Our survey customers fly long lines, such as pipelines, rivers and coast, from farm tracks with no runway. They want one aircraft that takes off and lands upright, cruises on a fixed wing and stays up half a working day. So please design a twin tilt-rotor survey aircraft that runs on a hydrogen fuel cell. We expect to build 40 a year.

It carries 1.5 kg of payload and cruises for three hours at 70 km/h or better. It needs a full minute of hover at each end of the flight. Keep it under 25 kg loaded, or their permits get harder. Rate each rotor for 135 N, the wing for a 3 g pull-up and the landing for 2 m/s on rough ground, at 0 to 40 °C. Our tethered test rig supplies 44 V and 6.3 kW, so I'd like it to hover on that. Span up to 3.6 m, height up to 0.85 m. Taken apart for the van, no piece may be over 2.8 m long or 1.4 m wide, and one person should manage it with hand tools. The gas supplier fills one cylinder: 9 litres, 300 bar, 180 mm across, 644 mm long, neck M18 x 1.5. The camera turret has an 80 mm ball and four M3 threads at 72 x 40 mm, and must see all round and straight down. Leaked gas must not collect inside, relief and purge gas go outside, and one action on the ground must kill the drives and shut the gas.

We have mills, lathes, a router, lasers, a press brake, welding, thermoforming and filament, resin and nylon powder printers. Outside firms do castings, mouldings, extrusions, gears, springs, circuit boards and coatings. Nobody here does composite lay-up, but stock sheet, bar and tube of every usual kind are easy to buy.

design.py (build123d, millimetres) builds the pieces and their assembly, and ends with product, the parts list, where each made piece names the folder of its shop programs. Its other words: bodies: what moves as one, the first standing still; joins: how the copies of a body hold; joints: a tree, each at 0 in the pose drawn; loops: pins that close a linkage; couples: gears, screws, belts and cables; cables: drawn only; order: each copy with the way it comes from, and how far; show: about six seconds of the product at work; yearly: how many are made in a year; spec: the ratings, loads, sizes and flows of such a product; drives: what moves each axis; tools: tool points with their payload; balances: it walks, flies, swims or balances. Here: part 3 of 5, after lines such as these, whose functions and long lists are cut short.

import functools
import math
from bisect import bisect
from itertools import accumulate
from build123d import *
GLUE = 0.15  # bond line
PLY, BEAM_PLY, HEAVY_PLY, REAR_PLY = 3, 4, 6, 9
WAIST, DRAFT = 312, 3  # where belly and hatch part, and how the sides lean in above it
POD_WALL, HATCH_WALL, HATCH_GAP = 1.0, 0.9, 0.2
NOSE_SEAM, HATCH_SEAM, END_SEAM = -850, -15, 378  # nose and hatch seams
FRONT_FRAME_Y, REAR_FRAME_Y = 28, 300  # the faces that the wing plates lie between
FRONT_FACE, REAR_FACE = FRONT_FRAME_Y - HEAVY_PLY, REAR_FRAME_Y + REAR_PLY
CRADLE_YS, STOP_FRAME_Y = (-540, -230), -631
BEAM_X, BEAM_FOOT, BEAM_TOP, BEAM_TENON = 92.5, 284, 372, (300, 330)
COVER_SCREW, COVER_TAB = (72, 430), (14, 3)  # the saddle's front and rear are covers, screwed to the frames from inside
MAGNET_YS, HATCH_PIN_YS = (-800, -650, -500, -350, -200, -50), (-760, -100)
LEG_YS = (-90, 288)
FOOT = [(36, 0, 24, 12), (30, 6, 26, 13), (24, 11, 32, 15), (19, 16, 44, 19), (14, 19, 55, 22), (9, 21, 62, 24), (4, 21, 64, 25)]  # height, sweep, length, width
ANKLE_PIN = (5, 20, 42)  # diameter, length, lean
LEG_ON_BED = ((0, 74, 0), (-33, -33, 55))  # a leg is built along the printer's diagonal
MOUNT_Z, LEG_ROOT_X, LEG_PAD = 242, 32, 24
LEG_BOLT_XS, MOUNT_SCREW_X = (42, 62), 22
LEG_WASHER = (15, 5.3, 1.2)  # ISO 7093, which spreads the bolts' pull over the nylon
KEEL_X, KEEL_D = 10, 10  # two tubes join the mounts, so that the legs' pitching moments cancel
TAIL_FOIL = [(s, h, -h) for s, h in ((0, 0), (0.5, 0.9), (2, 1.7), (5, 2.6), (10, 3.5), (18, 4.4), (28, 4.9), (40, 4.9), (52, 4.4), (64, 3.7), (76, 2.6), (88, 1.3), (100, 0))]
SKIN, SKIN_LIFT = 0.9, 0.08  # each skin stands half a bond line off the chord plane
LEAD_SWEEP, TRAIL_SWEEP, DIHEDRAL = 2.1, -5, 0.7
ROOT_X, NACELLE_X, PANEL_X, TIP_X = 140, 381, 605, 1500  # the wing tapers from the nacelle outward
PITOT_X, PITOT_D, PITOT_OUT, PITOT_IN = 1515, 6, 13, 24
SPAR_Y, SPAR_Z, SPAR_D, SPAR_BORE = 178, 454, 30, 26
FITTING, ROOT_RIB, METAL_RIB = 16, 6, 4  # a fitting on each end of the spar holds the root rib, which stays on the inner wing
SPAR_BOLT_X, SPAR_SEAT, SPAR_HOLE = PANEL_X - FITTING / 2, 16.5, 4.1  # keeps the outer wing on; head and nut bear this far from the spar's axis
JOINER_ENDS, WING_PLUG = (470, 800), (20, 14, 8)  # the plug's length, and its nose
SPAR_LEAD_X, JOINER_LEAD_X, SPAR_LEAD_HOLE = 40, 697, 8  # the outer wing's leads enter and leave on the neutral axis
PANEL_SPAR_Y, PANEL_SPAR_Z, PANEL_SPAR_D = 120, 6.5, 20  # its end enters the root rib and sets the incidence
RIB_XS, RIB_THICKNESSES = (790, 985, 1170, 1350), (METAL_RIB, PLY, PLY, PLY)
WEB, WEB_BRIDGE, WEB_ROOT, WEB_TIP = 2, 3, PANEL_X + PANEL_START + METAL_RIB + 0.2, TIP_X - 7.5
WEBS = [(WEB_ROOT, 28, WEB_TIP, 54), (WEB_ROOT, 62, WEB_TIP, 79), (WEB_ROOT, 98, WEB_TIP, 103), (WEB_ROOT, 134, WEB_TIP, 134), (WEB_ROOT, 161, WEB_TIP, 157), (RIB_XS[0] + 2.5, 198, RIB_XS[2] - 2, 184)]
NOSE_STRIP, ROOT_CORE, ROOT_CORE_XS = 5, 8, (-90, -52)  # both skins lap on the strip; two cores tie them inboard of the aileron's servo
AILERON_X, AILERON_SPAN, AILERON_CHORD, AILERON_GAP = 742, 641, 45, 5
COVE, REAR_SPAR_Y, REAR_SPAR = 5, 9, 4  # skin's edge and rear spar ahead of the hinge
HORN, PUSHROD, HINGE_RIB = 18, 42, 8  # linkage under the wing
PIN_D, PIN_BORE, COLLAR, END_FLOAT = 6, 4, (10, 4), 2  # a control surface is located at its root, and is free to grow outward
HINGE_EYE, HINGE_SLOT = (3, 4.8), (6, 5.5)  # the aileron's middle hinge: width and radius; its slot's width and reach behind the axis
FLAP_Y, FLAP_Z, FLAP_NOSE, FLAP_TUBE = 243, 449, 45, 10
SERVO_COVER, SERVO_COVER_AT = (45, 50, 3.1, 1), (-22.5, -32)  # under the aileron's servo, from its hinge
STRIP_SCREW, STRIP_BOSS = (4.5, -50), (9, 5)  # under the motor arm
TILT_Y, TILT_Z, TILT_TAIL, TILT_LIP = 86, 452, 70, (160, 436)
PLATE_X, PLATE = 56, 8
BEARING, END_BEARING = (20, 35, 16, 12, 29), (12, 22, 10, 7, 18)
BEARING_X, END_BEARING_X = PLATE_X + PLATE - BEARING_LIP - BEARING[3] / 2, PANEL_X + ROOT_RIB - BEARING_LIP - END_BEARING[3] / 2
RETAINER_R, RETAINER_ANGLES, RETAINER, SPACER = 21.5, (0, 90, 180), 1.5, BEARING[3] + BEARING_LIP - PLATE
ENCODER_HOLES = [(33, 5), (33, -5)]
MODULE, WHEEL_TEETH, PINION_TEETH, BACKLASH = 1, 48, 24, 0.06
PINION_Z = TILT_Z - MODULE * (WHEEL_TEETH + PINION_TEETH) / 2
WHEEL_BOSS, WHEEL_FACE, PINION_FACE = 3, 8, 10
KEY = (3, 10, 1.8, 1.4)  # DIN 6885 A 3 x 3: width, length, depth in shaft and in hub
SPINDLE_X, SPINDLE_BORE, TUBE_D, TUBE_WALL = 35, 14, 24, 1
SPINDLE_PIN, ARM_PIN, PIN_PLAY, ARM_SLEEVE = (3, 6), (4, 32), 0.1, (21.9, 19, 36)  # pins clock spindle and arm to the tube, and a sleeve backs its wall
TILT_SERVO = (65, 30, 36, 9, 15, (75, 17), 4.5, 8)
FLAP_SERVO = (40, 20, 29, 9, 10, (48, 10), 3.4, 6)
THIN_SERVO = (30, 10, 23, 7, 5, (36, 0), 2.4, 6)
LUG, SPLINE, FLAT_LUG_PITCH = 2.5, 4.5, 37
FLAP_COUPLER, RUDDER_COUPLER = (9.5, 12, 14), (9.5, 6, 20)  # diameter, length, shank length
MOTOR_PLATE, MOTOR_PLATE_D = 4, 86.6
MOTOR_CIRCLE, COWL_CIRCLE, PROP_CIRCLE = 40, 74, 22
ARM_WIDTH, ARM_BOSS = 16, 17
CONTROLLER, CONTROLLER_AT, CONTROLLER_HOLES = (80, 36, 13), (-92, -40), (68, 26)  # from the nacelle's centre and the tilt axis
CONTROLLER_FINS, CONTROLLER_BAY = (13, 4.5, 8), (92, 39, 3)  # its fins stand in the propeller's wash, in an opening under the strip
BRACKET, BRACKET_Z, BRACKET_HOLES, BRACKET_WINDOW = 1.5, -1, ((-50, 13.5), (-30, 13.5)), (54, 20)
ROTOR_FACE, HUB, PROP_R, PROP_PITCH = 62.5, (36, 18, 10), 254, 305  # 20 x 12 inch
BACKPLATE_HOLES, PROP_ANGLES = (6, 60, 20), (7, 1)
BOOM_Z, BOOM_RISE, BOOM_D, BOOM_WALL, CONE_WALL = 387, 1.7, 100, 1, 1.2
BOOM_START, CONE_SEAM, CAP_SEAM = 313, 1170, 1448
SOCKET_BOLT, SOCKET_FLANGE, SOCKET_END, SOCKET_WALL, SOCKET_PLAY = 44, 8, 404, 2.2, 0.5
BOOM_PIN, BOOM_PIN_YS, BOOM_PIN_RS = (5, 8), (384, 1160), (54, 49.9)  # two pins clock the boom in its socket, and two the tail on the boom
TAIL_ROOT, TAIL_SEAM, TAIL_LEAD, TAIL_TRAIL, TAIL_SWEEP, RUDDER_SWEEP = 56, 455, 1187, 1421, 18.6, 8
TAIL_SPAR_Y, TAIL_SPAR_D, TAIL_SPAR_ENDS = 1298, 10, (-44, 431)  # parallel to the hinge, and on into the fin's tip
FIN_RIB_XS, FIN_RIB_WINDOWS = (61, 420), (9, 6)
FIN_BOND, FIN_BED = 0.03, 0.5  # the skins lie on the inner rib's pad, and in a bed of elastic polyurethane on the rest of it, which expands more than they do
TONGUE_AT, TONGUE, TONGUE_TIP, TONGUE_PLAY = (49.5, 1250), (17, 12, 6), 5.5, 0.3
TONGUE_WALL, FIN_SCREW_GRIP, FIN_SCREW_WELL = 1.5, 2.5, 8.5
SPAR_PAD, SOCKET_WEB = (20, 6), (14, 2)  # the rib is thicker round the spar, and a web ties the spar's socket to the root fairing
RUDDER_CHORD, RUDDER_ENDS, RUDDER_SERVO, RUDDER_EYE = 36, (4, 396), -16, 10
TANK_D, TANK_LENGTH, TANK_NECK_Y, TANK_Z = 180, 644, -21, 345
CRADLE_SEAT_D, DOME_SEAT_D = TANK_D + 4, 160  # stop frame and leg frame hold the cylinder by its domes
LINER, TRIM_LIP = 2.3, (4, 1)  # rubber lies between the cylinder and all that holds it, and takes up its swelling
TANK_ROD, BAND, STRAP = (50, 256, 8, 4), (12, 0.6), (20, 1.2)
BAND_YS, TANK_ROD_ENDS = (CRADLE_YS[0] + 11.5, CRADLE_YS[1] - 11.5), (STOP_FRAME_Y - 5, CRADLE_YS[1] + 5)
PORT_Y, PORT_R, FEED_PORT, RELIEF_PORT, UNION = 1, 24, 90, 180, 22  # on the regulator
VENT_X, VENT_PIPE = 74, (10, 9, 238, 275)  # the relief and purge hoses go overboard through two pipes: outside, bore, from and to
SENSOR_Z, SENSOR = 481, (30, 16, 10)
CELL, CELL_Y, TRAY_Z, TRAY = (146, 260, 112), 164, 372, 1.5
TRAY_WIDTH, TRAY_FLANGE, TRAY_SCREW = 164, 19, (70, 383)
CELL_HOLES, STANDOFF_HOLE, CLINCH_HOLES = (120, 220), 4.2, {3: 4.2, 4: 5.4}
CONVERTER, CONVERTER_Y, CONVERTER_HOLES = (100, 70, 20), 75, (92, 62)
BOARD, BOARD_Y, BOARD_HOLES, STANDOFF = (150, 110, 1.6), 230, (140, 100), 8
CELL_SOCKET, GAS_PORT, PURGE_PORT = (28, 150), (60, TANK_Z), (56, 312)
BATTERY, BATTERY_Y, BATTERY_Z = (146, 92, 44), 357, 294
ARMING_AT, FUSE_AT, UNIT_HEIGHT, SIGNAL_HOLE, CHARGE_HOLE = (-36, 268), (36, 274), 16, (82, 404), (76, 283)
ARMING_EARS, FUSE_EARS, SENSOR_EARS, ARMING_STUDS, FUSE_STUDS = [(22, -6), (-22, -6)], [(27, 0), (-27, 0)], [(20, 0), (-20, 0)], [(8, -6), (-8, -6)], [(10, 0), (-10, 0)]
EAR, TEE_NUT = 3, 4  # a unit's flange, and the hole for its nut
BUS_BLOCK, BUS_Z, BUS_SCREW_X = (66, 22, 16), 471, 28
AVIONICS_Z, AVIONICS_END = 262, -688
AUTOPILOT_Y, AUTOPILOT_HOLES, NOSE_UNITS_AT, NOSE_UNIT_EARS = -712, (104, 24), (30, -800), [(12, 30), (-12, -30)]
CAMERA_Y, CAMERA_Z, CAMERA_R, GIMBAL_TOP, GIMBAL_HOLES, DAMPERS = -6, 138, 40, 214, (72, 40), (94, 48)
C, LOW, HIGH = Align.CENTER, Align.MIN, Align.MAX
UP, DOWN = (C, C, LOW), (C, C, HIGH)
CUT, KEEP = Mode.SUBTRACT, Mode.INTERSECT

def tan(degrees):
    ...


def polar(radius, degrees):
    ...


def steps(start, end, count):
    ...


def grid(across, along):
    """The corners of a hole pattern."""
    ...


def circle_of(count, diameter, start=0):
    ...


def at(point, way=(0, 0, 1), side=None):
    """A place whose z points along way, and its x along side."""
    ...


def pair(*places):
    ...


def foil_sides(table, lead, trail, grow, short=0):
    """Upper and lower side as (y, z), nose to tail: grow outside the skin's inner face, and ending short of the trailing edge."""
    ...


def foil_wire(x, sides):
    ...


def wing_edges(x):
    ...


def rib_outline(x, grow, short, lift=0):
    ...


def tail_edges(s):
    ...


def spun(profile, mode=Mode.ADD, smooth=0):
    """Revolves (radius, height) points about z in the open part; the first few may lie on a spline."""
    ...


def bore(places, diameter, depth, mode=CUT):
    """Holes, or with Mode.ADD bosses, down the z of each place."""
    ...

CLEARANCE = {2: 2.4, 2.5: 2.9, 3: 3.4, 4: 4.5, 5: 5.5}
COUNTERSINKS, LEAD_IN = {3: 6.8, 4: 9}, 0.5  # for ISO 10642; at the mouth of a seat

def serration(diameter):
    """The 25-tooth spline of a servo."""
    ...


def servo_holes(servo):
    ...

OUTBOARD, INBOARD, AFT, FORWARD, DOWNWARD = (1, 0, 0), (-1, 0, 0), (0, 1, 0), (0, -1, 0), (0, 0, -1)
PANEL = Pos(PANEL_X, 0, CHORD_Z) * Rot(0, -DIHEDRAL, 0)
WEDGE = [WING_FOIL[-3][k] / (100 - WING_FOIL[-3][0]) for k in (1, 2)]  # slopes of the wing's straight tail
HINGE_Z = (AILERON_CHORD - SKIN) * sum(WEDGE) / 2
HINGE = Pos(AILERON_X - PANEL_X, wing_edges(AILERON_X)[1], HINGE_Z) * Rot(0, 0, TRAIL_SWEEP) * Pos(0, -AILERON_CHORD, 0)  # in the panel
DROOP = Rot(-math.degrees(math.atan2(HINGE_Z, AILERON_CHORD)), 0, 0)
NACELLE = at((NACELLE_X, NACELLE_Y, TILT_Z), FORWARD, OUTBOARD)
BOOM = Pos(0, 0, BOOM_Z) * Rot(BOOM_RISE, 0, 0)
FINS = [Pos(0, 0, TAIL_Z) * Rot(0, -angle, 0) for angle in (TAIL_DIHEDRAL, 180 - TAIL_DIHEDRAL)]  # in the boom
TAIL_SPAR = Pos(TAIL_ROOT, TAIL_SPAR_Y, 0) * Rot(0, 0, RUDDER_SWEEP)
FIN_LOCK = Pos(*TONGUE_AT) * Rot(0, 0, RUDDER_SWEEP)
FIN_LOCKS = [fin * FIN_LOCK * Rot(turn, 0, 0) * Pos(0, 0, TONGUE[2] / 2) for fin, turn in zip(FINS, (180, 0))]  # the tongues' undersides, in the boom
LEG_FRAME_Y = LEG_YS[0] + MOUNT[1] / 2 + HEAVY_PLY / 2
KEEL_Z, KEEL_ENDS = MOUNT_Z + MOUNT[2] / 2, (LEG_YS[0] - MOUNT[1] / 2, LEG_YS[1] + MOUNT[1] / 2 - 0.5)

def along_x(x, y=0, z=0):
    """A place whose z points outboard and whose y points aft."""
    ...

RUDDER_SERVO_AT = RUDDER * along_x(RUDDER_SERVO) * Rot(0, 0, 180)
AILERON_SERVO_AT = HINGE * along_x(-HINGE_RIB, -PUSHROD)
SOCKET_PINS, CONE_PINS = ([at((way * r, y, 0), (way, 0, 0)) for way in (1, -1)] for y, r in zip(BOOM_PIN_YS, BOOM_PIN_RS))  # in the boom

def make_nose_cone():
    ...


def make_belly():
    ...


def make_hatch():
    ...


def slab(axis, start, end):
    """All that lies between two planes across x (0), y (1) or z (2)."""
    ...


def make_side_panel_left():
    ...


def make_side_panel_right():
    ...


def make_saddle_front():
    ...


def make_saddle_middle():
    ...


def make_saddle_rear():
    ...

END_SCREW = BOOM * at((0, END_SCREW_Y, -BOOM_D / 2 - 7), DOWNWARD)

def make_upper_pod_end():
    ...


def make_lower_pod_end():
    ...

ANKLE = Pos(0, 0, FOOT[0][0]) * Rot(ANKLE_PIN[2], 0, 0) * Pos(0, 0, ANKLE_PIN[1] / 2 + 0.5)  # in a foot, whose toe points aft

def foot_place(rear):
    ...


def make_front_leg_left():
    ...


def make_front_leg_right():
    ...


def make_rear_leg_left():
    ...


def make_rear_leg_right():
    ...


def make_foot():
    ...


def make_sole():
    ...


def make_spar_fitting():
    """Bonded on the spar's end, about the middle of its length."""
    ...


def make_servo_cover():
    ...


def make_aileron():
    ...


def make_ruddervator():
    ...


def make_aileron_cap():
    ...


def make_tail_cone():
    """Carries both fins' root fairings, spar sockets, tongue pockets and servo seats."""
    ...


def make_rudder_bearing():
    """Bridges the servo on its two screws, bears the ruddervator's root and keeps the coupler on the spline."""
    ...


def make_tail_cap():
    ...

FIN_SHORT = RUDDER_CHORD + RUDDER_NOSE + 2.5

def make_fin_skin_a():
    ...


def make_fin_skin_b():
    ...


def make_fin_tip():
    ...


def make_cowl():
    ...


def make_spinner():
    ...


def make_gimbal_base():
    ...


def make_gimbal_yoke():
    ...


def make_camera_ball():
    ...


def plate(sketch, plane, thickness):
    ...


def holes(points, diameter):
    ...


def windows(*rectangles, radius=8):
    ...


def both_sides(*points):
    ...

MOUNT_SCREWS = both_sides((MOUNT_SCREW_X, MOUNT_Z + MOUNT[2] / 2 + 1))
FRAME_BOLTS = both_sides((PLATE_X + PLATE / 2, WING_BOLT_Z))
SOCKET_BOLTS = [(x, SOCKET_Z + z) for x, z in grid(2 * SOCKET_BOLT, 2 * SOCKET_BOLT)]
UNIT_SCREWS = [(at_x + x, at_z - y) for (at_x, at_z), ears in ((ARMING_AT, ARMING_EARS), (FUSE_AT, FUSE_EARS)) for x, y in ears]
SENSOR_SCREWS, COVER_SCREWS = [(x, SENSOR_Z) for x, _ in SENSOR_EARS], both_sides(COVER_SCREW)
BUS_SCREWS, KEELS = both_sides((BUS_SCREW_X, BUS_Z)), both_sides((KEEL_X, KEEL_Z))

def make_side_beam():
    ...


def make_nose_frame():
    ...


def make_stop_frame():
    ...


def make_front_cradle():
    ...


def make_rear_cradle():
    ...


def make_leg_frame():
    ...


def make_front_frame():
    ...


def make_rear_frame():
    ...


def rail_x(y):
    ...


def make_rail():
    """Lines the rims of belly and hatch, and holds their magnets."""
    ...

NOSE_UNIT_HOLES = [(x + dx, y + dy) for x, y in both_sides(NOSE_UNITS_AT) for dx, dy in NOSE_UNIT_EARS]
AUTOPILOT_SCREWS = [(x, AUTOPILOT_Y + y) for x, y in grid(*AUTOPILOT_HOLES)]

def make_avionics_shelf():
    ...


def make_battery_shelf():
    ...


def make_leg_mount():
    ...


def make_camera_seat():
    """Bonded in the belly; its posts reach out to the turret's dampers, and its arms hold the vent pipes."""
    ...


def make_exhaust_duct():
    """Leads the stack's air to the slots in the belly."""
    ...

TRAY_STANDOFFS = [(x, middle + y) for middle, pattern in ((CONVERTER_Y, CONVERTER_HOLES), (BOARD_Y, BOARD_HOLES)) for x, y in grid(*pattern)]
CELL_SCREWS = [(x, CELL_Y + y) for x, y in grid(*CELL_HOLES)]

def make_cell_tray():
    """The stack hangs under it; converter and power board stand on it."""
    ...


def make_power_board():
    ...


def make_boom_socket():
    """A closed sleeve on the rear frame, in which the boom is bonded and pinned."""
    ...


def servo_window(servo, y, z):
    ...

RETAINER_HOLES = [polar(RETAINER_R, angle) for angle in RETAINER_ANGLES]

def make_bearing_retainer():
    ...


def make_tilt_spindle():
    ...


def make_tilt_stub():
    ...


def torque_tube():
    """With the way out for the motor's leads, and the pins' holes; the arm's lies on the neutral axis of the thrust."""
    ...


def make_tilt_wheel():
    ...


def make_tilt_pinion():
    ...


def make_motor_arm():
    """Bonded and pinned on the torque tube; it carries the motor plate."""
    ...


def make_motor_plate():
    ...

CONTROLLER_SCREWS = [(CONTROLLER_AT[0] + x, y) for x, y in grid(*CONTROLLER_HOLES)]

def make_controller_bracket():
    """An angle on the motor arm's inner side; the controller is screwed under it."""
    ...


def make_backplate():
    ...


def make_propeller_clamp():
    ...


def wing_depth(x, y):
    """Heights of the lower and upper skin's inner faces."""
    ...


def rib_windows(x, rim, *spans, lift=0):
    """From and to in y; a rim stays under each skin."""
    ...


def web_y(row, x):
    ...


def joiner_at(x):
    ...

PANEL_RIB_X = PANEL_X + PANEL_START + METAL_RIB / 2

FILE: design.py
def make_panel_rib():
    """The outer wing's root; with rib 1 it passes the lift from the panel's spar to the joiner."""
    with BuildSketch() as outline:
        add(rib_outline(PANEL_RIB_X + METAL_RIB / 2, -0.05, 60))
        holes([(PANEL_SPAR_Y, PANEL_SPAR_Z)], PANEL_SPAR_D + 0.2)
        holes([joiner_at(PANEL_RIB_X)], SPAR_BORE + 0.15)
        rib_windows(PANEL_RIB_X, 3, (11, 37), (40, 68), (71, 104), (137, 158), (198, 246))
    return plate(outline.sketch, Plane.YZ, METAL_RIB)


def rib(index):
    x, thickness = RIB_XS[index], RIB_THICKNESSES[index]
    short = (AILERON_CHORD + REAR_SPAR_Y + REAR_SPAR) / math.cos(math.radians(TRAIL_SWEEP)) + GLUE
    lead, trail = wing_edges(x)
    with BuildSketch() as outline:
        add(rib_outline(x + thickness / 2, -0.05, short))
        with Locations((lead + SKIN + NOSE_STRIP + 0.5, 0)):
            Rectangle(20, 40, align=(HIGH, C), mode=CUT)
        holes([(PANEL_SPAR_Y, PANEL_SPAR_Z)], PANEL_SPAR_D + 0.2)
        with Locations(*[(y, wing_depth(x, y)[1] - WEB_BRIDGE - 0.3) for y in (web_y(row, x) for row in WEBS if row[0] < x < row[2])]):
            Rectangle(WEB + 0.4, 10, align=(C, LOW), mode=CUT)
        if x < JOINER_ENDS[1]:
            holes([joiner_at(x)], SPAR_BORE + 0.15)
            rib_windows(x, 3, (19, 31), (37, 61), (70, 94), (198, trail - short - 4))
        else:
            windows((78, 4.5, 44, 14), radius=6)
            front, rear = PANEL_SPAR_Y + 17, trail - short - 8
            windows(((front + rear) / 2, 4, rear - front, 9), radius=4)
    return plate(outline.sketch, Plane.YZ, thickness)


def make_rib_1():
    return rib(0)


def make_rib_2():
    return rib(1)


def make_rib_3():
    return rib(2)


def make_rib_4():
    return rib(3)


def web(index):
    """Along y from its inner end; it bridges the ribs in their notches."""
    row = start, _, end, _ = WEBS[index]
    stretch = math.dist(row[:2], row[2:]) / (end - start)

    def edge(x, upper):
        return (x - start) * stretch, wing_depth(x, web_y(row, x))[upper]

    with BuildSketch() as outline:
        Polygon(*[edge(x, upper) for upper, way in ((0, 1), (1, -1)) for x in steps(start, end, 6)[::way]], align=None)
        for x, thickness in zip(RIB_XS, RIB_THICKNESSES):
            if start < x < end:
                with Locations(Vector(edge(x, 1)) - (0, WEB_BRIDGE)):
                    Rectangle(thickness + 0.6, 60, align=(C, HIGH), mode=CUT)
    return plate(outline.sketch, Plane.YZ, WEB)


def make_web_1():
    return web(0)


def make_web_2():
    return web(1)


def make_web_3():
    return web(2)


def make_web_4():
    return web(3)


def make_web_5():
    return web(4)


def make_web_6():
    return web(5)


NOSE_STRIP_ENDS = [Vector(x - PANEL_X, wing_edges(x)[0] + SKIN + GLUE + NOSE_STRIP / 2, 0.2) for x in (WEB_ROOT + 0.2, WEB_TIP - 0.2)]
NOSE_STRIP_LENGTH = round((NOSE_STRIP_ENDS[1] - NOSE_STRIP_ENDS[0]).length, 1)


def make_nose_strip():
    with BuildPart() as piece:
        Cylinder(NOSE_STRIP / 2, NOSE_STRIP_LENGTH, align=UP)
    return piece.part


def tail_spar_y(s):
    return TAIL_SPAR_Y + (s - TAIL_ROOT) * tan(RUDDER_SWEEP)


def fin_section(s, bond):
    return Plane.YZ.to_local_coords(Face(foil_wire(0, foil_sides(TAIL_FOIL, *tail_edges(s), -bond, FIN_SHORT + 3))))

def fin_rib(outer):
    s = FIN_RIB_XS[outer]
    (lead, trail), spar = tail_edges(s), tail_spar_y(s)
    edges = [lead + 22, *[TONGUE_AT[1] + way * TONGUE[1] for way in (-1, 1) if not outer], spar - 12, spar + 12, trail - FIN_SHORT - 22]
    with BuildSketch() as outline:
        add(fin_section(s + PLY / 2, FIN_BOND if outer else FIN_BED))
        if outer:
            with Locations((spar, 0)):
                SlotOverall(TAIL_SPAR_D + 0.9, TAIL_SPAR_D + 0.2, mode=CUT)
        windows(*[((front + rear) / 2, 0, rear - front, FIN_RIB_WINDOWS[outer]) for front, rear in zip(edges[::2], edges[1::2]) if rear - front > 10], radius=2.5)
    return plate(outline.sketch, Plane.YZ, PLY)


def make_inner_fin_rib():
    """Closes the fin's root, and carries its tongue."""
    fin, (width, depth) = Pos(-FIN_RIB_XS[0], 0, 0), SPAR_PAD
    with BuildPart() as tongue:
        with Locations((-TONGUE_TIP, 0, 0)):
            Box(*TONGUE, align=(LOW, C, C))
        chamfer(tongue.edges().group_by(Axis.X)[0], LEAD_IN)
        Hole(2.5)
    with BuildPart() as piece:
        add(fin_rib(False))
        with BuildSketch(Plane.YZ.offset(-PLY / 2)):
            add(fin_section(FIN_RIB_XS[0] + PLY / 2 + depth, FIN_BOND))
            with Locations((tail_spar_y(FIN_RIB_XS[0]), 0)):
                Rectangle(width, 40, mode=KEEP)
        extrude(amount=PLY + depth)
        add(tongue.part.moved(fin * FIN_LOCK))
        bore([fin * TAIL_SPAR * along_x(15)], TAIL_SPAR_D + 0.2, 20)
    return piece.part


def make_outer_fin_rib():
    return fin_rib(True)


def wedge(front, rear):
    """The room between the skins from front to rear, as y and z about the aileron's hinge."""
    return [(y, (AILERON_CHORD - SKIN - y) * WEDGE[k] - HINGE_Z) for y, k in ((front, 1), (rear, 1), (rear, 0), (front, 0))]


REAR_SPAR_SECTION = wedge(-REAR_SPAR_Y - REAR_SPAR, -REAR_SPAR_Y)
REAR_SPAR_LENGTH = AILERON_SPAN - 1


def bevelled_strip(section, length):
    with BuildPart() as piece:
        with BuildSketch(Plane.YZ):
            Polygon(*section, align=None)
        extrude(amount=length / 2, both=True)
    return piece.part


def make_rear_spar():
    return bevelled_strip(REAR_SPAR_SECTION, REAR_SPAR_LENGTH)


def make_root_core():
    return bevelled_strip(wedge(-50, 30), ROOT_CORE)


def make_hinge_eye():
    """The aileron's middle hinge, on the rear spar."""
    width, radius = HINGE_EYE
    with BuildPart() as piece:
        add(bevelled_strip(wedge(-REAR_SPAR_Y, 1.2 - REAR_SPAR_Y), 8 * width))
        with BuildSketch(Plane.YZ):
            Circle(radius)
            Rectangle(REAR_SPAR_Y - 1, 2 * radius, align=(HIGH, C))
            holes([(0, 0)], PIN_D + 0.3)
        extrude(amount=width / 2, both=True)
    return piece.part


def make_hinge_block():
    with BuildSketch() as outline:
        Polygon(*wedge(-16, 30), align=None)
        holes([(0, 0)], PIN_D + 0.3)
    return plate(outline.sketch, Plane.YZ, HINGE_RIB)


FLAT_LUGS = [THIN_SERVO[0] / 2 - THIN_SERVO[4] + way * FLAT_LUG_PITCH / 2 for way in (1, -1)]  # from the servo's shaft


def make_servo_rib():
    """The aileron's inner hinge eye and its servo's frame, which is open underneath."""
    y, _, length, width = servo_window(THIN_SERVO, -PUSHROD, 0)
    with BuildPart() as piece:
        with BuildSketch(Plane.YZ):
            Polygon(*wedge(-25, 30), align=None)
            Polygon(*[(y, z - 0.5 * (y < -30 and z > 0)) for y, z in wedge(-PUSHROD - 18, -25)], align=None)
            holes([(0, 0)], PIN_D + 0.3)
            for reach, top in ((length - 0.6, width / 2 - 0.3), (FLAT_LUG_PITCH + 7.6, LUG / 2)):
                with Locations((y, top)):
                    Rectangle(reach, 30, align=(C, HIGH), mode=CUT)
        extrude(amount=HINGE_RIB / 2, both=True)
        bore([at((0, lug - PUSHROD, 0), DOWNWARD) for lug in FLAT_LUGS], 1.7, 11)
    return piece.part


# ======== Bought units

def tube(diameter, inside, length):
    with BuildPart() as piece:
        spun([(inside / 2, 0), (diameter / 2, 0), (diameter / 2, length), (inside / 2, length)])
    return piece.part


def spar_tube(diameter, inside, start, end, bolts, lead_holes=()):
    with BuildPart() as piece:
        bore([along_x(end)], diameter, end - start, Mode.ADD)
        bore([along_x(end)], inside, end - start)
        bore([(x, 0, diameter) for x in bolts], SPAR_HOLE, 2 * diameter)
        for x in lead_holes:
            bore([at((x, diameter, 0), AFT)], SPAR_LEAD_HOLE, diameter)
    return piece.part


def boom_tube():
    with BuildPart() as piece:
        bore([at((0, CONE_SEAM, 0), AFT)], BOOM_D, CONE_SEAM - BOOM_START, Mode.ADD)
        bore([at((0, CONE_SEAM, 0), AFT)], BOOM_D - 2 * BOOM_WALL, CONE_SEAM - BOOM_START)
        bore([pin * Pos(0, 0, 1) for pin in SOCKET_PINS + CONE_PINS], BOOM_PIN[0] + PIN_PLAY, BOOM_PIN[1])
    return piece.part


def spherical_bearing(bearing):
    """Outer and inner ring, about the ball's centre."""
    inside, outside, width, ring, sphere = bearing
    with BuildPart() as race:
        Cylinder(outside / 2, ring)
        Sphere(sphere / 2, mode=CUT)
    with BuildPart() as ball:
        Sphere(sphere / 2 - 0.02)
        Cylinder(outside / 2, width, mode=KEEP)
        Cylinder(inside / 2, width, mode=CUT)
    return race.part, ball.part


def servo_case(servo, flat=False):
    """About its output axis, with the lugs' bearing face at z = 0; a wing servo's lugs lie flat."""
    length, width, below, above, shaft, (along, _), hole, spline = servo
    with BuildPart() as piece:
        with BuildSketch(Plane.XY.offset(-below)):
            with Locations((0, length / 2 - shaft)):
                RectangleRounded(width, length, 1.5)
        extrude(amount=below + above)
        if flat:
            with Locations((0, length / 2 - shaft)):
                Box(LUG, FLAT_LUG_PITCH + 7, above, align=UP)
            bore([along_x(LUG, y, HINGE_RIB / 2) for y in FLAT_LUGS], hole, 2 * LUG)
        else:
            with Locations((0, length / 2 - shaft)):
                Box(width, along + 2 * hole, LUG, align=DOWN)
            bore(servo_holes(servo), hole, LUG)
        bore([(0, 0, above)], spline - 0.9, 6)
    return piece.part


def servo_output(servo, length=SPLINE, screw=0):
    above, spline = servo[3], servo[7]
    with BuildPart() as piece:
        bore([(0, 0, above + 0.3)], spline - 1, 6.2, Mode.ADD)
        with BuildSketch(Plane.XY.offset(above + 0.1)):
            Polygon(*serration(spline), align=None)
        extrude(amount=length - 0.1)
        if screw:
            bore([(0, 0, above + 2)], spline + 4, 1.9, Mode.ADD)
            bore([(0, 0, above + length)], screw, 10)
    return piece.part


def servo_arm():
    """On the spline of a thin servo."""
    above, spline = THIN_SERVO[3], THIN_SERVO[7]
    with BuildPart() as piece:
        with BuildSketch(Plane.XY.offset(above + 2)):
            Circle(4.5)
            SlotCenterPoint((0, -HORN / 2), (0, -HORN), 5)
            holes([(0, -HORN)], 2)
        extrude(amount=4)
        with BuildSketch(Plane.XY.offset(above)):
            Polygon(*serration(spline), align=None)
        extrude(amount=SPLINE, mode=CUT)
        bore([(0, 0, above + 6)], CLEARANCE[3], 2)
    return piece.part


def ring_nut():
    """M20 x 1, with slots for a hook spanner."""
    with BuildPart() as piece:
        spun([(10, 0), (14, 0), (14, 5), (11.8, 5), (11.8, 6), (10, 6)])
        with PolarLocations(14, 4):
            Box(3, 4, 5, align=UP, mode=CUT)
    return piece.part


def coupler(diameter, length, shank):
    with BuildPart() as piece:
        Cylinder(diameter / 2, length, align=UP)
        Cylinder(PIN_D / 2, length + shank, align=UP)
        with BuildSketch():
            Polygon(*serration(THIN_SERVO[7]), align=None)
        extrude(amount=SPLINE - 0.5, mode=CUT)
    return piece.part


def pushrod():
    with BuildPart() as piece:
        bore([(0, y, 1.5) for y in (0, -PUSHROD)], 6, 3, Mode.ADD)
        bore([at((0, 0, 0), AFT)], 2, PUSHROD, Mode.ADD)
        bore([(0, y, 1.5) for y in (0, -PUSHROD)], 3.05, 3)
    return piece.part


def motor_stator():
    with BuildPart() as piece:
        spun([(5.05, 0), (24.5, 0), (24.5, 6), (12, 6), (12, 12), (35, 12), (35, 38), (12, 38), (12, 41), (5.05, 41)])
        bore([at((x, y, 0), DOWNWARD) for x, y in circle_of(4, MOTOR_CIRCLE, 45)], 4, 6)
        bore([(x, y, 38) for x, y in circle_of(6, 40, 30)], 15, 26)
    return piece.part


def motor_rotor():
    """The vanes on its bell draw air through the windings."""
    face = ROTOR_FACE - MOTOR_PLATE
    with BuildPart() as piece:
        spun([(0, 0.5), (5, 0.5), (5, 41.1), (35.5, 41.1), (35.5, 8), (40, 8), (40, 41), (36, 45), (16, 45), (16, face), (5, face), (5, face + 16), (4, face + 17), (0, face + 17)])
        bore([(x, y, face) for x, y in circle_of(4, PROP_CIRCLE, 45)], 4, 13)
        bore([(x, y, 46) for x, y in circle_of(6, 52)], 17, 6)
        with Locations((0, 0, 44)), PolarLocations(15.5, 6, 30):
            Box(21, 1.5, 9, align=(LOW, C, LOW))
    return piece.part


def unit(size, ears=(), screws=(), sockets=(), studs=(), radius=3):
    """A boxed unit that stands on z = 0, with flanges, threads underneath, sockets as x, y, z, width, length, height, and studs on top."""
    with BuildPart() as piece:
        with BuildSketch():
            RectangleRounded(*size[:2], radius)
        extrude(amount=size[2])
        for socket in sockets:
            with Locations(socket[:3]):
                Box(*socket[3:])
        for x, y in ears:
            with Locations((x, y)):
                Box(11, 11, EAR, align=UP)
            bore([(x, y, EAR)], CLEARANCE[3], EAR)
        for x, y in screws:
            bore([at((x, y, 0), DOWNWARD)], 3, 6)
        for x, y in studs:
            bore([(x, y, size[2] + 8)], 6, 8, Mode.ADD)
    return piece.part


def motor_controller():
    """Hangs from z = 0, fins down."""
    count, pitch, height = CONTROLLER_FINS
    with BuildPart() as piece:
        Box(*CONTROLLER, align=DOWN)
        with Locations((0, 0, -CONTROLLER[2] / 2)):
            Box(CONTROLLER[0] + 6, 26, 8)
        with Locations((0, 0, -CONTROLLER[2])), GridLocations(pitch, 0, count, 1):
            Box(1.2, CONTROLLER[1], height, align=DOWN)
        bore(grid(*CONTROLLER_HOLES), CLEARANCE[3], CONTROLLER[2])
    return piece.part


def converter():
    with BuildPart() as piece:
        Box(*CONVERTER[:2], 3, align=UP)
        Box(CONVERTER[0] - 18, CONVERTER[1], CONVERTER[2] - 6, align=UP)
        with GridLocations(8, 0, 11, 1):
            Box(2, CONVERTER[1], CONVERTER[2], align=UP)
        with Locations(*[(x, CONVERTER[1] / 2, 8) for x in (0, -CELL_SOCKET[0])]):
            Box(16, 10, 8)
        bore([(x, y, 3) for x, y in grid(*CONVERTER_HOLES)], CLEARANCE[3], 3)
    return piece.part


def fuel_cell():
    """Hangs from z = 0: air grilles in its sides, the fan underneath, gas and purge at the front, power and control on top."""
    with BuildPart() as piece:
        with BuildSketch(Plane.XZ):
            RectangleRounded(CELL[0], CELL[2], 12, align=(C, HIGH))
        extrude(amount=CELL[1] / 2, both=True)
        with Locations(*[(way * CELL[0] / 2, y, -CELL[2] / 2) for way in (1, -1) for y in steps(-100, 100, 10)]):
            Box(8, 12, 70, mode=CUT)
        bore([(0, 0, -CELL[2])], 100, 5, Mode.ADD)
        bore([(0, 0, -CELL[2] + 12)], 94, 17)
        bore([(0, 0, -CELL[2] + 12)], 36, 14, Mode.ADD)
        bore([at((x, -CELL[1] / 2 - 5, z - TRAY_Z), FORWARD) for x, z in (GAS_PORT, PURGE_PORT)], 10, 5, Mode.ADD)
        with Locations(*[(x, y - CELL_Y, 0) for x, y in both_sides(CELL_SOCKET)]):
            Box(17, 9, 4)
        bore(grid(*CELL_HOLES), 4, 9)
    return piece.part


def tank():
    """Along z from its neck, M18 x 1.5."""
    r, dome = TANK_D / 2, 75
    with BuildPart() as piece:
        for wall in (0, 6):
            with BuildSketch(Plane.XZ):
                with Locations((0, 20 + dome), (0, TANK_LENGTH - dome)):
                    Ellipse(r - wall, dome - wall)
                with Locations((0, 20 + dome)):
                    Rectangle(2 * (r - wall), TANK_LENGTH - 20 - 2 * dome, align=(C, LOW))
                split(bisect_by=Plane.YZ)
            revolve(axis=Axis.Z, mode=CUT if wall else Mode.ADD)
        Cylinder(16, 25, align=UP)
        Cylinder(9, 30, align=UP, mode=CUT)
    return piece.part


def port(angle, reach=PORT_R):
    """On the regulator."""
    return at((*polar(reach, angle), TANK_NECK_Y - PORT_Y), (*polar(1, angle), 0))


def regulator():
    """Round it: fill port, feed, relief, and the valve with the pressure sensor."""
    with BuildPart() as piece:
        Cylinder(9, 16, align=UP)
        bore([(0, 0, 0)], 44, 40, Mode.ADD)
        for angle, diameter, reach in ((20, 20, 39), (FEED_PORT, 16, PORT_R), (RELIEF_PORT, 16, PORT_R), (270, 26, 44)):
            bore([port(angle, reach)], diameter, reach - 5, Mode.ADD)
        bore([port(FEED_PORT), port(RELIEF_PORT)], 10, 9)
    return piece.part


def edge_trim(seat_d):
    """A rubber channel on a frame's seat, about the cylinder's axis; its y points down."""
    r, half, (reach, lip) = seat_d / 2, HEAVY_PLY / 2, TRIM_LIP
    side = [(r - LINER, half + lip), (r + reach, half + lip), (r + reach, half), (r, half)]
    with BuildPart() as piece:
        spun([*side, *[(radius, -z) for radius, z in side[::-1]]])
        add(slab(1, TANK_Z - WAIST + PLY + 0.5, 200), mode=KEEP)
    return piece.part


def strap(inside, width, thickness):
    with BuildSketch() as band:
        add(inside)
        offset(amount=thickness)
        add(inside, mode=CUT)
    return plate(band.sketch, Plane.XZ, width)


def band_clamp():
    """Round the cylinder's liner and both rods, with its sprung bolt on top."""
    r, (x, z, rod, _) = CRADLE_SEAT_D / 2, TANK_ROD
    angle = math.degrees(math.atan2(z - TANK_Z, x) + math.acos((r - rod / 2) / math.hypot(x, z - TANK_Z)))
    a, b = polar(r, angle), polar(rod / 2, angle)
    upper, lower = (a[0], TANK_Z + a[1]), (x + b[0], z + b[1])
    with BuildSketch() as inside:
        Polygon(upper, (-upper[0], upper[1]), (-lower[0], lower[1]), (-x, z - rod / 2), (x, z - rod / 2), lower, align=None)
        with Locations((0, TANK_Z)):
            Circle(r)
        with Locations(*both_sides((x, z))):
            Circle(rod / 2)
    with BuildPart() as piece:
        add(strap(inside.sketch, *BAND))
        with Locations((0, 0, TANK_Z + r + 0.2)):
            Box(14, BAND[0] + 2, 9, align=UP)
        bore([along_x(22, 0, TANK_Z + r + 5)], 8, 44, Mode.ADD)
    return piece.part


def battery_strap():
    with BuildSketch() as inside:
        Rectangle(BATTERY[0], BATTERY[2] + PLY, align=(C, LOW))
    return strap(inside.sketch, *STRAP)


def encoder_head():
    """Stands on the wing plate, z = 0, and reads the ring's rim."""
    with BuildPart() as piece:
        with Locations((0, 32.5, 0)):
            Box(17, 9, 3, align=DOWN)
        with Locations((0, 28.5, 0)):
            Box(17, 2, PLATE_X - SPINDLE_X, align=DOWN)
        with Locations((0, 14.5, SPINDLE_X + 5 - PLATE_X)):
            Box(14, 14, 5, align=(C, LOW, HIGH))
        bore([(z, y, 0) for y, z in ENCODER_HOLES], CLEARANCE[3], 3)
    return piece.part


def union(flats):
    """Screws into the regulator, M10 x 1; a hose goes on its nose."""
    with BuildPart() as piece:
        with BuildSketch():
            RegularPolygon(flats / 2, 6, major_radius=False)
        extrude(amount=UNION - 8)
        bore([(0, 0, UNION)], 10, UNION + 8, Mode.ADD)
        bore([(0, 0, UNION)], 6, UNION + 8)
    return piece.part


def key():
    with BuildPart() as piece:
        with BuildSketch(Plane.YZ):
            SlotOverall(KEY[1], KEY[0], rotation=90)
        extrude(amount=KEY[0])
    return piece.part


def turned(*profile):
    with BuildPart() as piece:
        spun(profile)
    return piece.part


def screw(head, size, length):
    """head: ISO 4762 cap, ISO 7380 button, ISO 10642 sunk, or pan."""
    r = size / 2
    crown = {"cap": [(r, 0), (0.75 * size + 0.4, 0), (0.75 * size + 0.4, size), (0, size)],
             "button": [(r, 0), (0.95 * size, 0), (0.95 * size, 0.1 * size), (0.75 * size, 0.35 * size), (0.4 * size, 0.55 * size), (0, 0.55 * size)],
             "sunk": [(r, -0.62 * size), (1.12 * size, 0), (0, 0)],
             "pan": [(r, 0), (0.95 * size, 0), (0.95 * size, 0.5 * size), (0.6 * size, 0.8 * size), (0, 0.8 * size)]}[head]
    with BuildPart() as piece:
        spun([(0, -length), (r - 0.1 * size, -length), (r, -length + 0.1 * size), *crown])
        with BuildSketch(Plane.XY.offset(crown[-1][1])):
            RegularPolygon(0.3 * size, 6, major_radius=False)
        extrude(amount=-0.4 * size, mode=CUT)
    return piece.part


def lock_nut():
    """ISO 10511 M4."""
    with BuildPart() as piece:
        with BuildSketch():
            RegularPolygon(3.5, 6, major_radius=False)
        extrude(amount=3.2)
        Cylinder(3.2, 5, align=UP)
        Cylinder(2, 5, align=UP, mode=CUT)
    return piece.part


# ======== Places. A list holds the left side's copies first, then the right's

def on(point, way, holes_in_plane):
    """Screws through a frame or plate: the holes' two coordinates fill the gaps in point."""
    return [at([next(rest) if c is None else c for c in point], way) for rest in map(iter, holes_in_plane)]


def spun_by(places, degrees):
    return [place * Rot(0, 0, degrees) for place in places]


def in_fins(*places):
    return [BOOM * fin * place for fin in FINS for place in places]


def behind(screws, grip):
    """The nuts of screws, so far under their heads."""
    return [place * Pos(0, 0, -grip) * FLIP for place in screws]


FLIP, ABOUT_TURN, UPWARD = Rot(0, 180, 0), Rot(0, 0, 180), (0, 0, 1)
RAILS = [Pos(0, 0, WAIST + way * PLY / 2) * turn for way in (-1, 1) for turn in (Location(), FLIP)]
MAGNETS = [Pos(way * rail_x(y), y, z) for z in (WAIST - PLY, WAIST) for way in (1, -1) for y in MAGNET_YS]
HATCH_PINS = [Pos(way * rail_x(y), y, WAIST - PLY) for way in (1, -1) for y in HATCH_PIN_YS]
LEG_BOLTS = [at((x, y, MOUNT_Z - LEG_PAD), DOWNWARD) for y in LEG_YS for x, _ in both_sides(*[(x, 0) for x in LEG_BOLT_XS])]
LEG_PLACES = [Pos(0, y, 0) * Rot(a, way * b, way * c).inverse() for y, (a, b, c) in zip(LEG_YS, LEG_ON_BED) for way in (1, -1)]
FEET = [place for rear, y in enumerate(LEG_YS) for place in pair(Pos(0, y, 0) * foot_place(rear))]
TANK = at((0, TANK_NECK_Y, TANK_Z), FORWARD, OUTBOARD)
WING_BOLTS = [*on((None, FRONT_FACE, None), FORWARD, FRAME_BOLTS), *on((None, REAR_FACE, None), AFT, FRAME_BOLTS)]
TRAY_SCREWS = [*on((None, FRONT_FACE, None), FORWARD, both_sides(TRAY_SCREW)), *on((None, REAR_FACE, None), AFT, both_sides(TRAY_SCREW))]
ARMING, FUSE = (at((x, REAR_FACE, z), AFT, OUTBOARD) for x, z in (ARMING_AT, FUSE_AT))
AVIONICS_SCREWS = on((None, None, AVIONICS_Z + EAR), UPWARD, AUTOPILOT_SCREWS + NOSE_UNIT_HOLES)
FRAME_SCREWS = [*on((None, REAR_FACE + EAR, None), AFT, UNIT_SCREWS), *on((None, FRONT_FACE - EAR, None), FORWARD, SENSOR_SCREWS)]
SADDLE_SCREWS = [*on((None, REAR_FACE + COVER_TAB[1], None), AFT, COVER_SCREWS), *on((None, FRONT_FACE - COVER_TAB[1], None), FORWARD, COVER_SCREWS)]
TEE_NUTS = [*behind(AVIONICS_SCREWS, EAR + PLY), *behind(FRAME_SCREWS[:4], EAR + REAR_PLY), *behind(SADDLE_SCREWS[:2], COVER_TAB[1] + REAR_PLY),
            *behind(FRAME_SCREWS[4:], EAR + HEAVY_PLY), *behind(SADDLE_SCREWS[2:], COVER_TAB[1] + HEAVY_PLY)]
CAMERA = Pos(0, CAMERA_Y, CAMERA_Z)
TILT = Pos(0, TILT_Y, TILT_Z)
BEARINGS, END_BEARINGS = (pair(TILT * along_x(x)) for x in (BEARING_X, END_BEARING_X))
RETAINER_PLACES = pair(*[TILT * at((PLATE_X, y, z), INBOARD) for y, z in RETAINER_HOLES])
SPINDLES = spun_by(pair(TILT * along_x(SPINDLE_X)), 90)
TILT_SERVOS = pair(along_x(PLATE_X, TILT_Y, PINION_Z))
PINIONS = spun_by(TILT_SERVOS, 180 / PINION_TEETH)
PINION_TOP = TILT_SERVO[3] + 2 + PINION_FACE
FLAP_SERVOS = pair(along_x(PLATE_X, FLAP_Y, FLAP_Z))
FLAP_TUBE_X = PLATE_X + FLAP_SERVO[3] + 0.5 + FLAP_COUPLER[1]
BRACKETS = [Pos(way * NACELLE_X, TILT_Y + CONTROLLER_AT[1], TILT_Z) * turn for way, turn in ((1, Location()), (-1, ABOUT_TURN))]
CONTROLLER_PLACES = [place * Pos(x, y, BRACKET_Z) for place in BRACKETS for x, y in CONTROLLER_SCREWS]
SPAR_BOLTS = pair(Pos(SPAR_BOLT_X, SPAR_Y, SPAR_Z + SPAR_SEAT))
WING_PLUGS = pair(along_x(JOINER_ENDS[0], SPAR_Y, SPAR_Z))
AILERON = PANEL * HINGE
AILERON_CAP = AILERON * Pos(AILERON_SPAN - AILERON_GAP - 1, 0, 0) * DROOP
SERVO_COVER_PLACE = AILERON * Pos(*SERVO_COVER_AT, wedge(SERVO_COVER_AT[1], 0)[0][1] - SKIN_LIFT - SKIN) * Rot(-math.degrees(math.atan(WEDGE[1])), 0, 0)
AILERON_PIN_X, RUDDER_PIN_X = -HINGE_RIB - 0.2 - COLLAR[1], RUDDER_SERVO + THIN_SERVO[3] + 1 + sum(RUDDER_COUPLER[1:])
AILERON_PIN_LENGTH = round(AILERON_SPAN + HINGE_RIB + 2 * END_FLOAT - AILERON_PIN_X)
WEB_PLACES = [pair(PANEL * Pos(x - PANEL_X, y, 0) * Rot(0, 0, math.degrees(math.atan2(far_y - y, far_x - x)) - 90)) for x, y, far_x, far_y in WEBS]
STRIP_SCREWS = pair(*[TILT * at((NACELLE_X + x, y, -ARM_BOSS - STRIP_BOSS[1]), DOWNWARD) for x, y in both_sides(STRIP_SCREW)])
SOCKET_NUTS = on((None, REAR_FACE + SOCKET_FLANGE, None), AFT, SOCKET_BOLTS)
AILERON_ARMS = pair(PANEL * AILERON_SERVO_AT * Rot(0, 0, 90))
NACELLES = pair(NACELLE)
ROTORS = [nacelle * Rot(0, 0, angle) for nacelle, angle in zip(NACELLES, PROP_ANGLES)]


def within(frames, z, points=((0, 0),), turn=Location()):
    return [frame * Pos(x, y, z) * turn for frame in frames for x, y in points]


if __name__ == "__main__":
    rail, leg_mount, foot, sole = make_rail(), make_leg_mount(), make_foot(), make_sole()
    retainer, spindle, stub, servo_cover = make_bearing_retainer(), make_tilt_spindle(), make_tilt_stub(), make_servo_cover()
    wheel, pinion, arm, motor_plate, bracket = make_tilt_wheel(), make_tilt_pinion(), make_motor_arm(), make_motor_plate(), make_controller_bracket()
    cowl, backplate, propeller_clamp, spinner = make_cowl(), make_backplate(), make_propeller_clamp(), make_spinner()
    ribs, rear_spar, servo_rib, hinge_block = [make_rib_1(), make_rib_2(), make_rib_3(), make_rib_4()], make_rear_spar(), make_servo_rib(), make_hinge_block()
    aileron, aileron_cap, fin_tip, ruddervator = make_aileron(), make_aileron_cap(), make_fin_tip(), make_ruddervator()
    side_beam, spar_fitting, panel_rib, nose_strip = make_side_beam(), make_spar_fitting(), make_panel_rib(), make_nose_strip()
    root_core, hinge_eye, rudder_bearing = make_root_core(), make_hinge_eye(), make_rudder_bearing()
    webs = [make_web_1(), make_web_2(), make_web_3(), make_web_4(), make_web_5(), make_web_6()]
    fin_skin_a, fin_skin_b, inner_fin_rib, outer_fin_rib = make_fin_skin_a(), make_fin_skin_b(), make_inner_fin_rib(), make_outer_fin_rib()

    cap, button, sunk = (functools.cache(functools.partial(screw, head)) for head in ("cap", "button", "sunk"))
    tapping_screw, nut = screw("pan", 2.2, 9.5), lock_nut()
    washer_4, washer_5, leg_washer, standoff = tube(9, 4.3, 0.8), tube(10, 5.3, 1), tube(*LEG_WASHER), tube(STANDOFF_HOLE, 3, STANDOFF)
    insert_4, insert_2 = turned((2, 0), (2.5, 0), (2.5, -6), (2, -6)), turned((1, 0), (1.5, 0), (1.5, -3), (1, -3))
    clinch_3, clinch_4 = (turned((m / 2, -0.9), (CLINCH_HOLES[m] / 2, -0.9), (CLINCH_HOLES[m] / 2, 0), (r, 0), (r, m / 2), (m / 2, m / 2)) for m, r in ((3, 3.15), (4, 3.95)))
    tee_nut = turned((1.5, -2.8), (TEE_NUT / 2, -2.8), (TEE_NUT / 2, 0), (4.5, 0), (4.5, 0.8), (1.5, 0.8))
    magnet, hatch_pin, ankle_pin, boom_pin, spindle_pin, arm_pin = (turned((0, 0), (d / 2, 0), (d / 2, h), (0, h)) for d, h in ((6, 3), (3, 6), ANKLE_PIN[:2], BOOM_PIN, SPINDLE_PIN, ARM_PIN))
    link_screw = turned((0, -3), (1, -3), (1, 0), (1.5, 0), (1.5, 3.4), (2.5, 3.4), (2.5, 5), (0, 5))
    (outer_ring, inner_ring), (end_outer_ring, end_inner_ring) = map(spherical_bearing, (BEARING, END_BEARING))
    spacer, arm_sleeve, vent_pipe = tube(6, 3.2, SPACER), spar_tube(*ARM_SLEEVE[:2], -ARM_SLEEVE[2] / 2, ARM_SLEEVE[2] / 2, [0]), tube(*VENT_PIPE[:2], VENT_PIPE[3] - VENT_PIPE[2])
    spindle_nut, tilt_tube, keel_tube = ring_nut(), torque_tube(), tube(KEEL_D, KEEL_D - 4, KEEL_ENDS[1] - KEEL_ENDS[0])
    flap_bush = turned((5.03, -1), (7.5, -1), (7.5, 0), (6, 0), (6, ROOT_RIB), (5.03, ROOT_RIB))
    length, nose, reach = WING_PLUG
    wing_plug = turned((0, -reach), (nose / 2, -reach), (nose / 2, 0), (10.9, 0), (10.9, length), (0, length))
    wing_socket = turned((0, -length - 2), (12.9, -length - 2), (12.9, -0.2), (nose / 2 + 0.05, -0.2), (nose / 2 + 0.05, -reach), (0, -reach))
    pitot = turned((0, -PITOT_IN), (3, -PITOT_IN), (3, 2), (1.5, 5), (1.5, PITOT_OUT), (0.7, PITOT_OUT), (0.7, 0), (0, 0))
    controller, cradle_trim, dome_trim = motor_controller(), edge_trim(CRADLE_SEAT_D), edge_trim(DOME_SEAT_D)
    nose_unit = functools.cache(lambda height: unit((50, 50, height), NOSE_UNIT_EARS, sockets=[(0, 25, 5, 14, 6, 5)], radius=10))
    tilt_servo, flap_servo, thin_servo, wing_servo = *map(servo_case, (TILT_SERVO, FLAP_SERVO, THIN_SERVO)), servo_case(THIN_SERVO, flat=True)
    tilt_output, flap_output = servo_output(TILT_SERVO, PINION_FACE + 1.8, screw=4), servo_output(FLAP_SERVO)
    thin_output, aileron_output, aileron_arm = servo_output(THIN_SERVO), servo_output(THIN_SERVO, screw=3), servo_arm()
    stator, rotor, link, spindle_key, head, band = motor_stator(), motor_rotor(), pushrod(), key(), encoder_head(), band_clamp()
    flap_coupler, rudder_coupler, liner = coupler(*FLAP_COUPLER), coupler(*RUDDER_COUPLER), tube(CRADLE_SEAT_D, CRADLE_SEAT_D - 2 * LINER, BAND[0] + 2)
    aileron_pin, collar = tube(PIN_D, PIN_BORE, AILERON_PIN_LENGTH), tube(COLLAR[0], PIN_D + 0.1, COLLAR[1])
    rudder_pin = tube(PIN_D, PIN_BORE, RUDDER_ENDS[1] + END_FLOAT + RUDDER_EYE + 1 - RUDDER_PIN_X)

    joiner = spar_tube(SPAR_BORE - 0.1, 22, *JOINER_ENDS, [SPAR_BOLT_X], [JOINER_LEAD_X])
    panel_spar, flap_tube = tube(PANEL_SPAR_D, PANEL_SPAR_D - 2, TIP_X - PANEL_X), tube(FLAP_TUBE, PIN_D + 0.1, PANEL_X + ROOT_RIB - 0.5 - FLAP_TUBE_X)
    tail_spar = tube(TAIL_SPAR_D, TAIL_SPAR_D - 2, TAIL_SPAR_ENDS[1] - TAIL_SPAR_ENDS[0])
    tank_rod, encoder_ring = tube(*TANK_ROD[2:], TANK_ROD_ENDS[1] - TANK_ROD_ENDS[0]), tube(28, 18.05, 4)

    assembly = Compound(children=[
        Location() * make_belly(),  # Belly-1
        Pos(0, 0, HATCH_GAP) * make_hatch(),  # Hatch-1
        Location() * make_nose_cone(),  # Nose cone-1
        Location() * make_side_panel_left(),  # Left side panel-1
        Location() * make_side_panel_right(),  # Right side panel-1
        Location() * make_saddle_front(),  # Saddle front-1
        Location() * make_saddle_middle(),  # Saddle middle-1
        Location() * make_saddle_rear(),  # Saddle rear-1
        Location() * make_upper_pod_end(),  # Upper pod end-1
        Location() * make_lower_pod_end(),  # Lower pod end-1
        END_SCREW * insert_4,  # Pod end insert-1
        END_SCREW * Pos(0, 0, 1) * turned((0, -8), (1.5, -8), (2, -7.5), (2, 0), (0, 0)),  # Pod end screw-1
        Pos(0, NOSE_SEAM + PLY / 2, 0) * make_nose_frame(),  # Nose frame-1
        Pos(0, STOP_FRAME_Y, 0) * make_stop_frame(),  # Stop frame-1
        Pos(0, CRADLE_YS[0], 0) * make_front_cradle(),  # Front cradle-1
        Pos(0, CRADLE_YS[1], 0) * make_rear_cradle(),  # Rear cradle-1
        Pos(0, LEG_FRAME_Y, 0) * make_leg_frame(),  # Leg frame-1
        Pos(0, FRONT_FRAME_Y - HEAVY_PLY / 2, 0) * make_front_frame(),  # Front frame-1
        Pos(0, REAR_FRAME_Y + REAR_PLY / 2, 0) * make_rear_frame(),  # Rear frame-1
        *[place * tee_nut for place in TEE_NUTS],  # Tee nut
        *[place * button(3, 14) for place in SADDLE_SCREWS],  # Saddle screw
        *[place * side_beam for place in pair(Pos(BEAM_X + BEAM_PLY / 2, 0, 0))],  # Side beam
        *[place * rail for place in RAILS],  # Rail
        *[place * magnet for place in MAGNETS],  # Hatch magnet
        *[place * hatch_pin for place in HATCH_PINS],  # Hatch pin
        *[Pos(0, y, MOUNT_Z) * leg_mount for y in LEG_YS],  # Leg mount
        *[place * button(4, 16) for y in (LEG_FRAME_Y + HEAVY_PLY / 2, REAR_FACE) for place in on((None, y, None), AFT, MOUNT_SCREWS)],  # Mount screw
        *[place * keel_tube for place in on((None, KEEL_ENDS[0], None), AFT, KEELS)],  # Keel tube
        LEG_PLACES[0] * make_front_leg_left(),  # Left front leg-1
        LEG_PLACES[1] * make_front_leg_right(),  # Right front leg-1
        LEG_PLACES[2] * make_rear_leg_left(),  # Left rear leg-1
        LEG_PLACES[3] * make_rear_leg_right(),  # Right rear leg-1
        *[place * leg_washer for place in LEG_BOLTS],  # Leg washer
        *[place * Pos(0, 0, LEG_WASHER[2]) * button(5, 35) for place in LEG_BOLTS],  # Leg bolt
        *[place * ANKLE * Pos(0, 0, -ANKLE_PIN[1] - 0.5) * ankle_pin for place in FEET],  # Ankle pin
        *[place * foot for place in FEET],  # Foot
        *[place * Pos(0, FOOT[-1][1], 0) * sole for place in FEET],  # Sole
        Location() * make_camera_seat(),  # Camera seat-1
        *[place * vent_pipe for place in pair(Pos(VENT_X, PORT_Y, VENT_PIPE[2]))],  # Vent pipe
        CAMERA * make_gimbal_base(),  # Gimbal base-1
        CAMERA * make_gimbal_yoke(),  # Gimbal yoke-1
        CAMERA * make_camera_ball(),  # Camera ball-1
        *[Pos(x, CAMERA_Y + y, GIMBAL_TOP + 27) * cap(3, 35) for x, y in grid(*GIMBAL_HOLES)],  # Gimbal screw
        Pos(0, 0, AVIONICS_Z - PLY / 2) * make_avionics_shelf(),  # Avionics shelf-1
        Pos(0, AUTOPILOT_Y, AVIONICS_Z) * unit((94, 44, 24), grid(*AUTOPILOT_HOLES), sockets=[(0, way * 22, 8, 72, 6, 6) for way in (1, -1)]),  # Autopilot-1
        Pos(*NOSE_UNITS_AT, AVIONICS_Z) * nose_unit(16),  # Satellite receiver-1
        Pos(-NOSE_UNITS_AT[0], NOSE_UNITS_AT[1], AVIONICS_Z) * nose_unit(12),  # Radio-1
        *[place * button(3, 8) for place in AVIONICS_SCREWS],  # Avionics screw
        *[at((x, TANK_ROD_ENDS[0], z), AFT) * tank_rod for x, z in both_sides(TANK_ROD[:2])],  # Tank rod
        *[at((0, y, TANK_Z), AFT, OUTBOARD) * cradle_trim for y in CRADLE_YS],  # Cradle trim
        *[at((0, y, TANK_Z), AFT, OUTBOARD) * dome_trim for y in (STOP_FRAME_Y, LEG_FRAME_Y)],  # Dome trim
        TANK * tank(),  # Hydrogen cylinder-1
        TANK * regulator(),  # Regulator-1
        TANK * port(FEED_PORT) * union(14),  # Hose coupling-1
        TANK * port(RELIEF_PORT) * union(13),  # Relief union-1
        *[at((0, y - BAND[0] / 2 - 1, TANK_Z), AFT) * liner for y in BAND_YS],  # Band liner
        *[Pos(0, y, 0) * band for y in BAND_YS],  # Band clamp
        at((0, FRONT_FACE, SENSOR_Z), FORWARD, OUTBOARD) * unit(SENSOR, SENSOR_EARS),  # Hydrogen sensor-1
        Location() * make_exhaust_duct(),  # Exhaust duct-1
        Pos(0, 0, TRAY_Z) * make_cell_tray(),  # Cell tray-1
        *[place * Pos(0, 0, -ply - TRAY) * FLIP * clinch_4 for place, ply in zip(TRAY_SCREWS, [HEAVY_PLY] * 2 + [REAR_PLY] * 2)],  # Tray nut
        *[place * button(4, 14) for place in TRAY_SCREWS],  # Tray screw
        *[Pos(x, y, TRAY_Z) * standoff for x, y in TRAY_STANDOFFS],  # Standoff
        Pos(0, CELL_Y, TRAY_Z) * fuel_cell(),  # Fuel cell-1
        *[Pos(x, y, TRAY_Z + TRAY) * button(4, 8) for x, y in CELL_SCREWS],  # Cell screw
        Pos(0, CONVERTER_Y, TRAY_Z + STANDOFF) * converter(),  # Converter-1
        *[Pos(x, y, TRAY_Z + STANDOFF + 3) * button(3, 8) for x, y in TRAY_STANDOFFS[:4]],  # Converter screw
        Pos(0, BOARD_Y, TRAY_Z + STANDOFF) * make_power_board(),  # Power board-1
        *[Pos(x, y, TRAY_Z + STANDOFF + BOARD[2]) * button(3, 6) for x, y in TRAY_STANDOFFS[4:]],  # Board screw
        Pos(0, 0, BATTERY_Z - PLY / 2) * make_battery_shelf(),  # Battery shelf-1
        Pos(0, BATTERY_Y, BATTERY_Z) * unit(BATTERY, sockets=[(BATTERY[0] / 2 + 8, -36, 28, 18, 16, 20)]),  # Battery-1
        Pos(0, BATTERY_Y - 6, BATTERY_Z - PLY) * battery_strap(),  # Battery strap-1
        ARMING * unit((34, 24, UNIT_HEIGHT), ARMING_EARS, studs=ARMING_STUDS),  # Arming socket-1
        ARMING * Pos(0, 24, EAR) * unit((24, 24, UNIT_HEIGHT - EAR)),  # Arming plug-1
        FUSE * unit((44, 26, UNIT_HEIGHT), FUSE_EARS, studs=FUSE_STUDS),  # Main fuse-1
        at((0, REAR_FRAME_Y, BUS_Z), FORWARD, OUTBOARD) * unit(BUS_BLOCK, screws=grid(2 * BUS_SCREW_X, 0)),  # Distribution block-1
        *[place * button(3, 14) for place in [*FRAME_SCREWS, *on((None, REAR_FACE, None), AFT, BUS_SCREWS)]],  # Unit screw
        Location() * make_boom_socket(),  # Boom socket-1
        *[place * washer_4 for place in SOCKET_NUTS],  # Flange washer
        *[place * Pos(0, 0, 0.8) * nut for place in SOCKET_NUTS],  # Flange nut
        *[place * sunk(4, 25) for place in on((None, REAR_FRAME_Y, None), FORWARD, SOCKET_BOLTS)],  # Socket bolt
        BOOM * boom_tube(),  # Boom-1
        *[BOOM * place * FLIP * boom_pin for place in SOCKET_PINS + CONE_PINS],  # Boom pin
        BOOM * make_tail_cone(),  # Tail cone-1
        BOOM * make_tail_cap(),  # Tail cap-1
        *[place * tail_spar for place in in_fins(TAIL_SPAR * along_x(TAIL_SPAR_ENDS[0]))],  # Tail spar
        *[place * fin_skin_a for place in in_fins(Pos(0, 0, SKIN_LIFT))],  # Fin skin A
        *[place * fin_skin_b for place in in_fins(Pos(0, 0, -SKIN_LIFT))],  # Fin skin B
        *[place * inner_fin_rib for place in in_fins(Pos(FIN_RIB_XS[0], 0, 0))],  # Inner fin rib
        *[place * outer_fin_rib for place in in_fins(Pos(FIN_RIB_XS[1], 0, 0))],  # Outer fin rib
        *[place * fin_tip for place in in_fins(Location())],  # Fin tip
        *[BOOM * lock * insert_4 for lock in FIN_LOCKS],  # Fin insert
        *[BOOM * lock * Pos(0, 0, FIN_SCREW_GRIP) * button(4, 8) for lock in FIN_LOCKS],  # Fin screw
        *[place * thin_servo for place in in_fins(RUDDER_SERVO_AT)],  # Rudder servo
        *[place * thin_output for place in in_fins(RUDDER_SERVO_AT)],  # Rudder servo shaft
        *[place * tapping_screw for place in in_fins(*[RUDDER_SERVO_AT * Pos(*hole, LUG) for hole in servo_holes(THIN_SERVO)])],  # Rudder servo screw
        *[place * rudder_bearing for place in in_fins(RUDDER_SERVO_AT)],  # Rudder bearing
        *[place * rudder_coupler for place in in_fins(RUDDER_SERVO_AT * Pos(0, 0, THIN_SERVO[3] + 0.5))],  # Rudder coupler
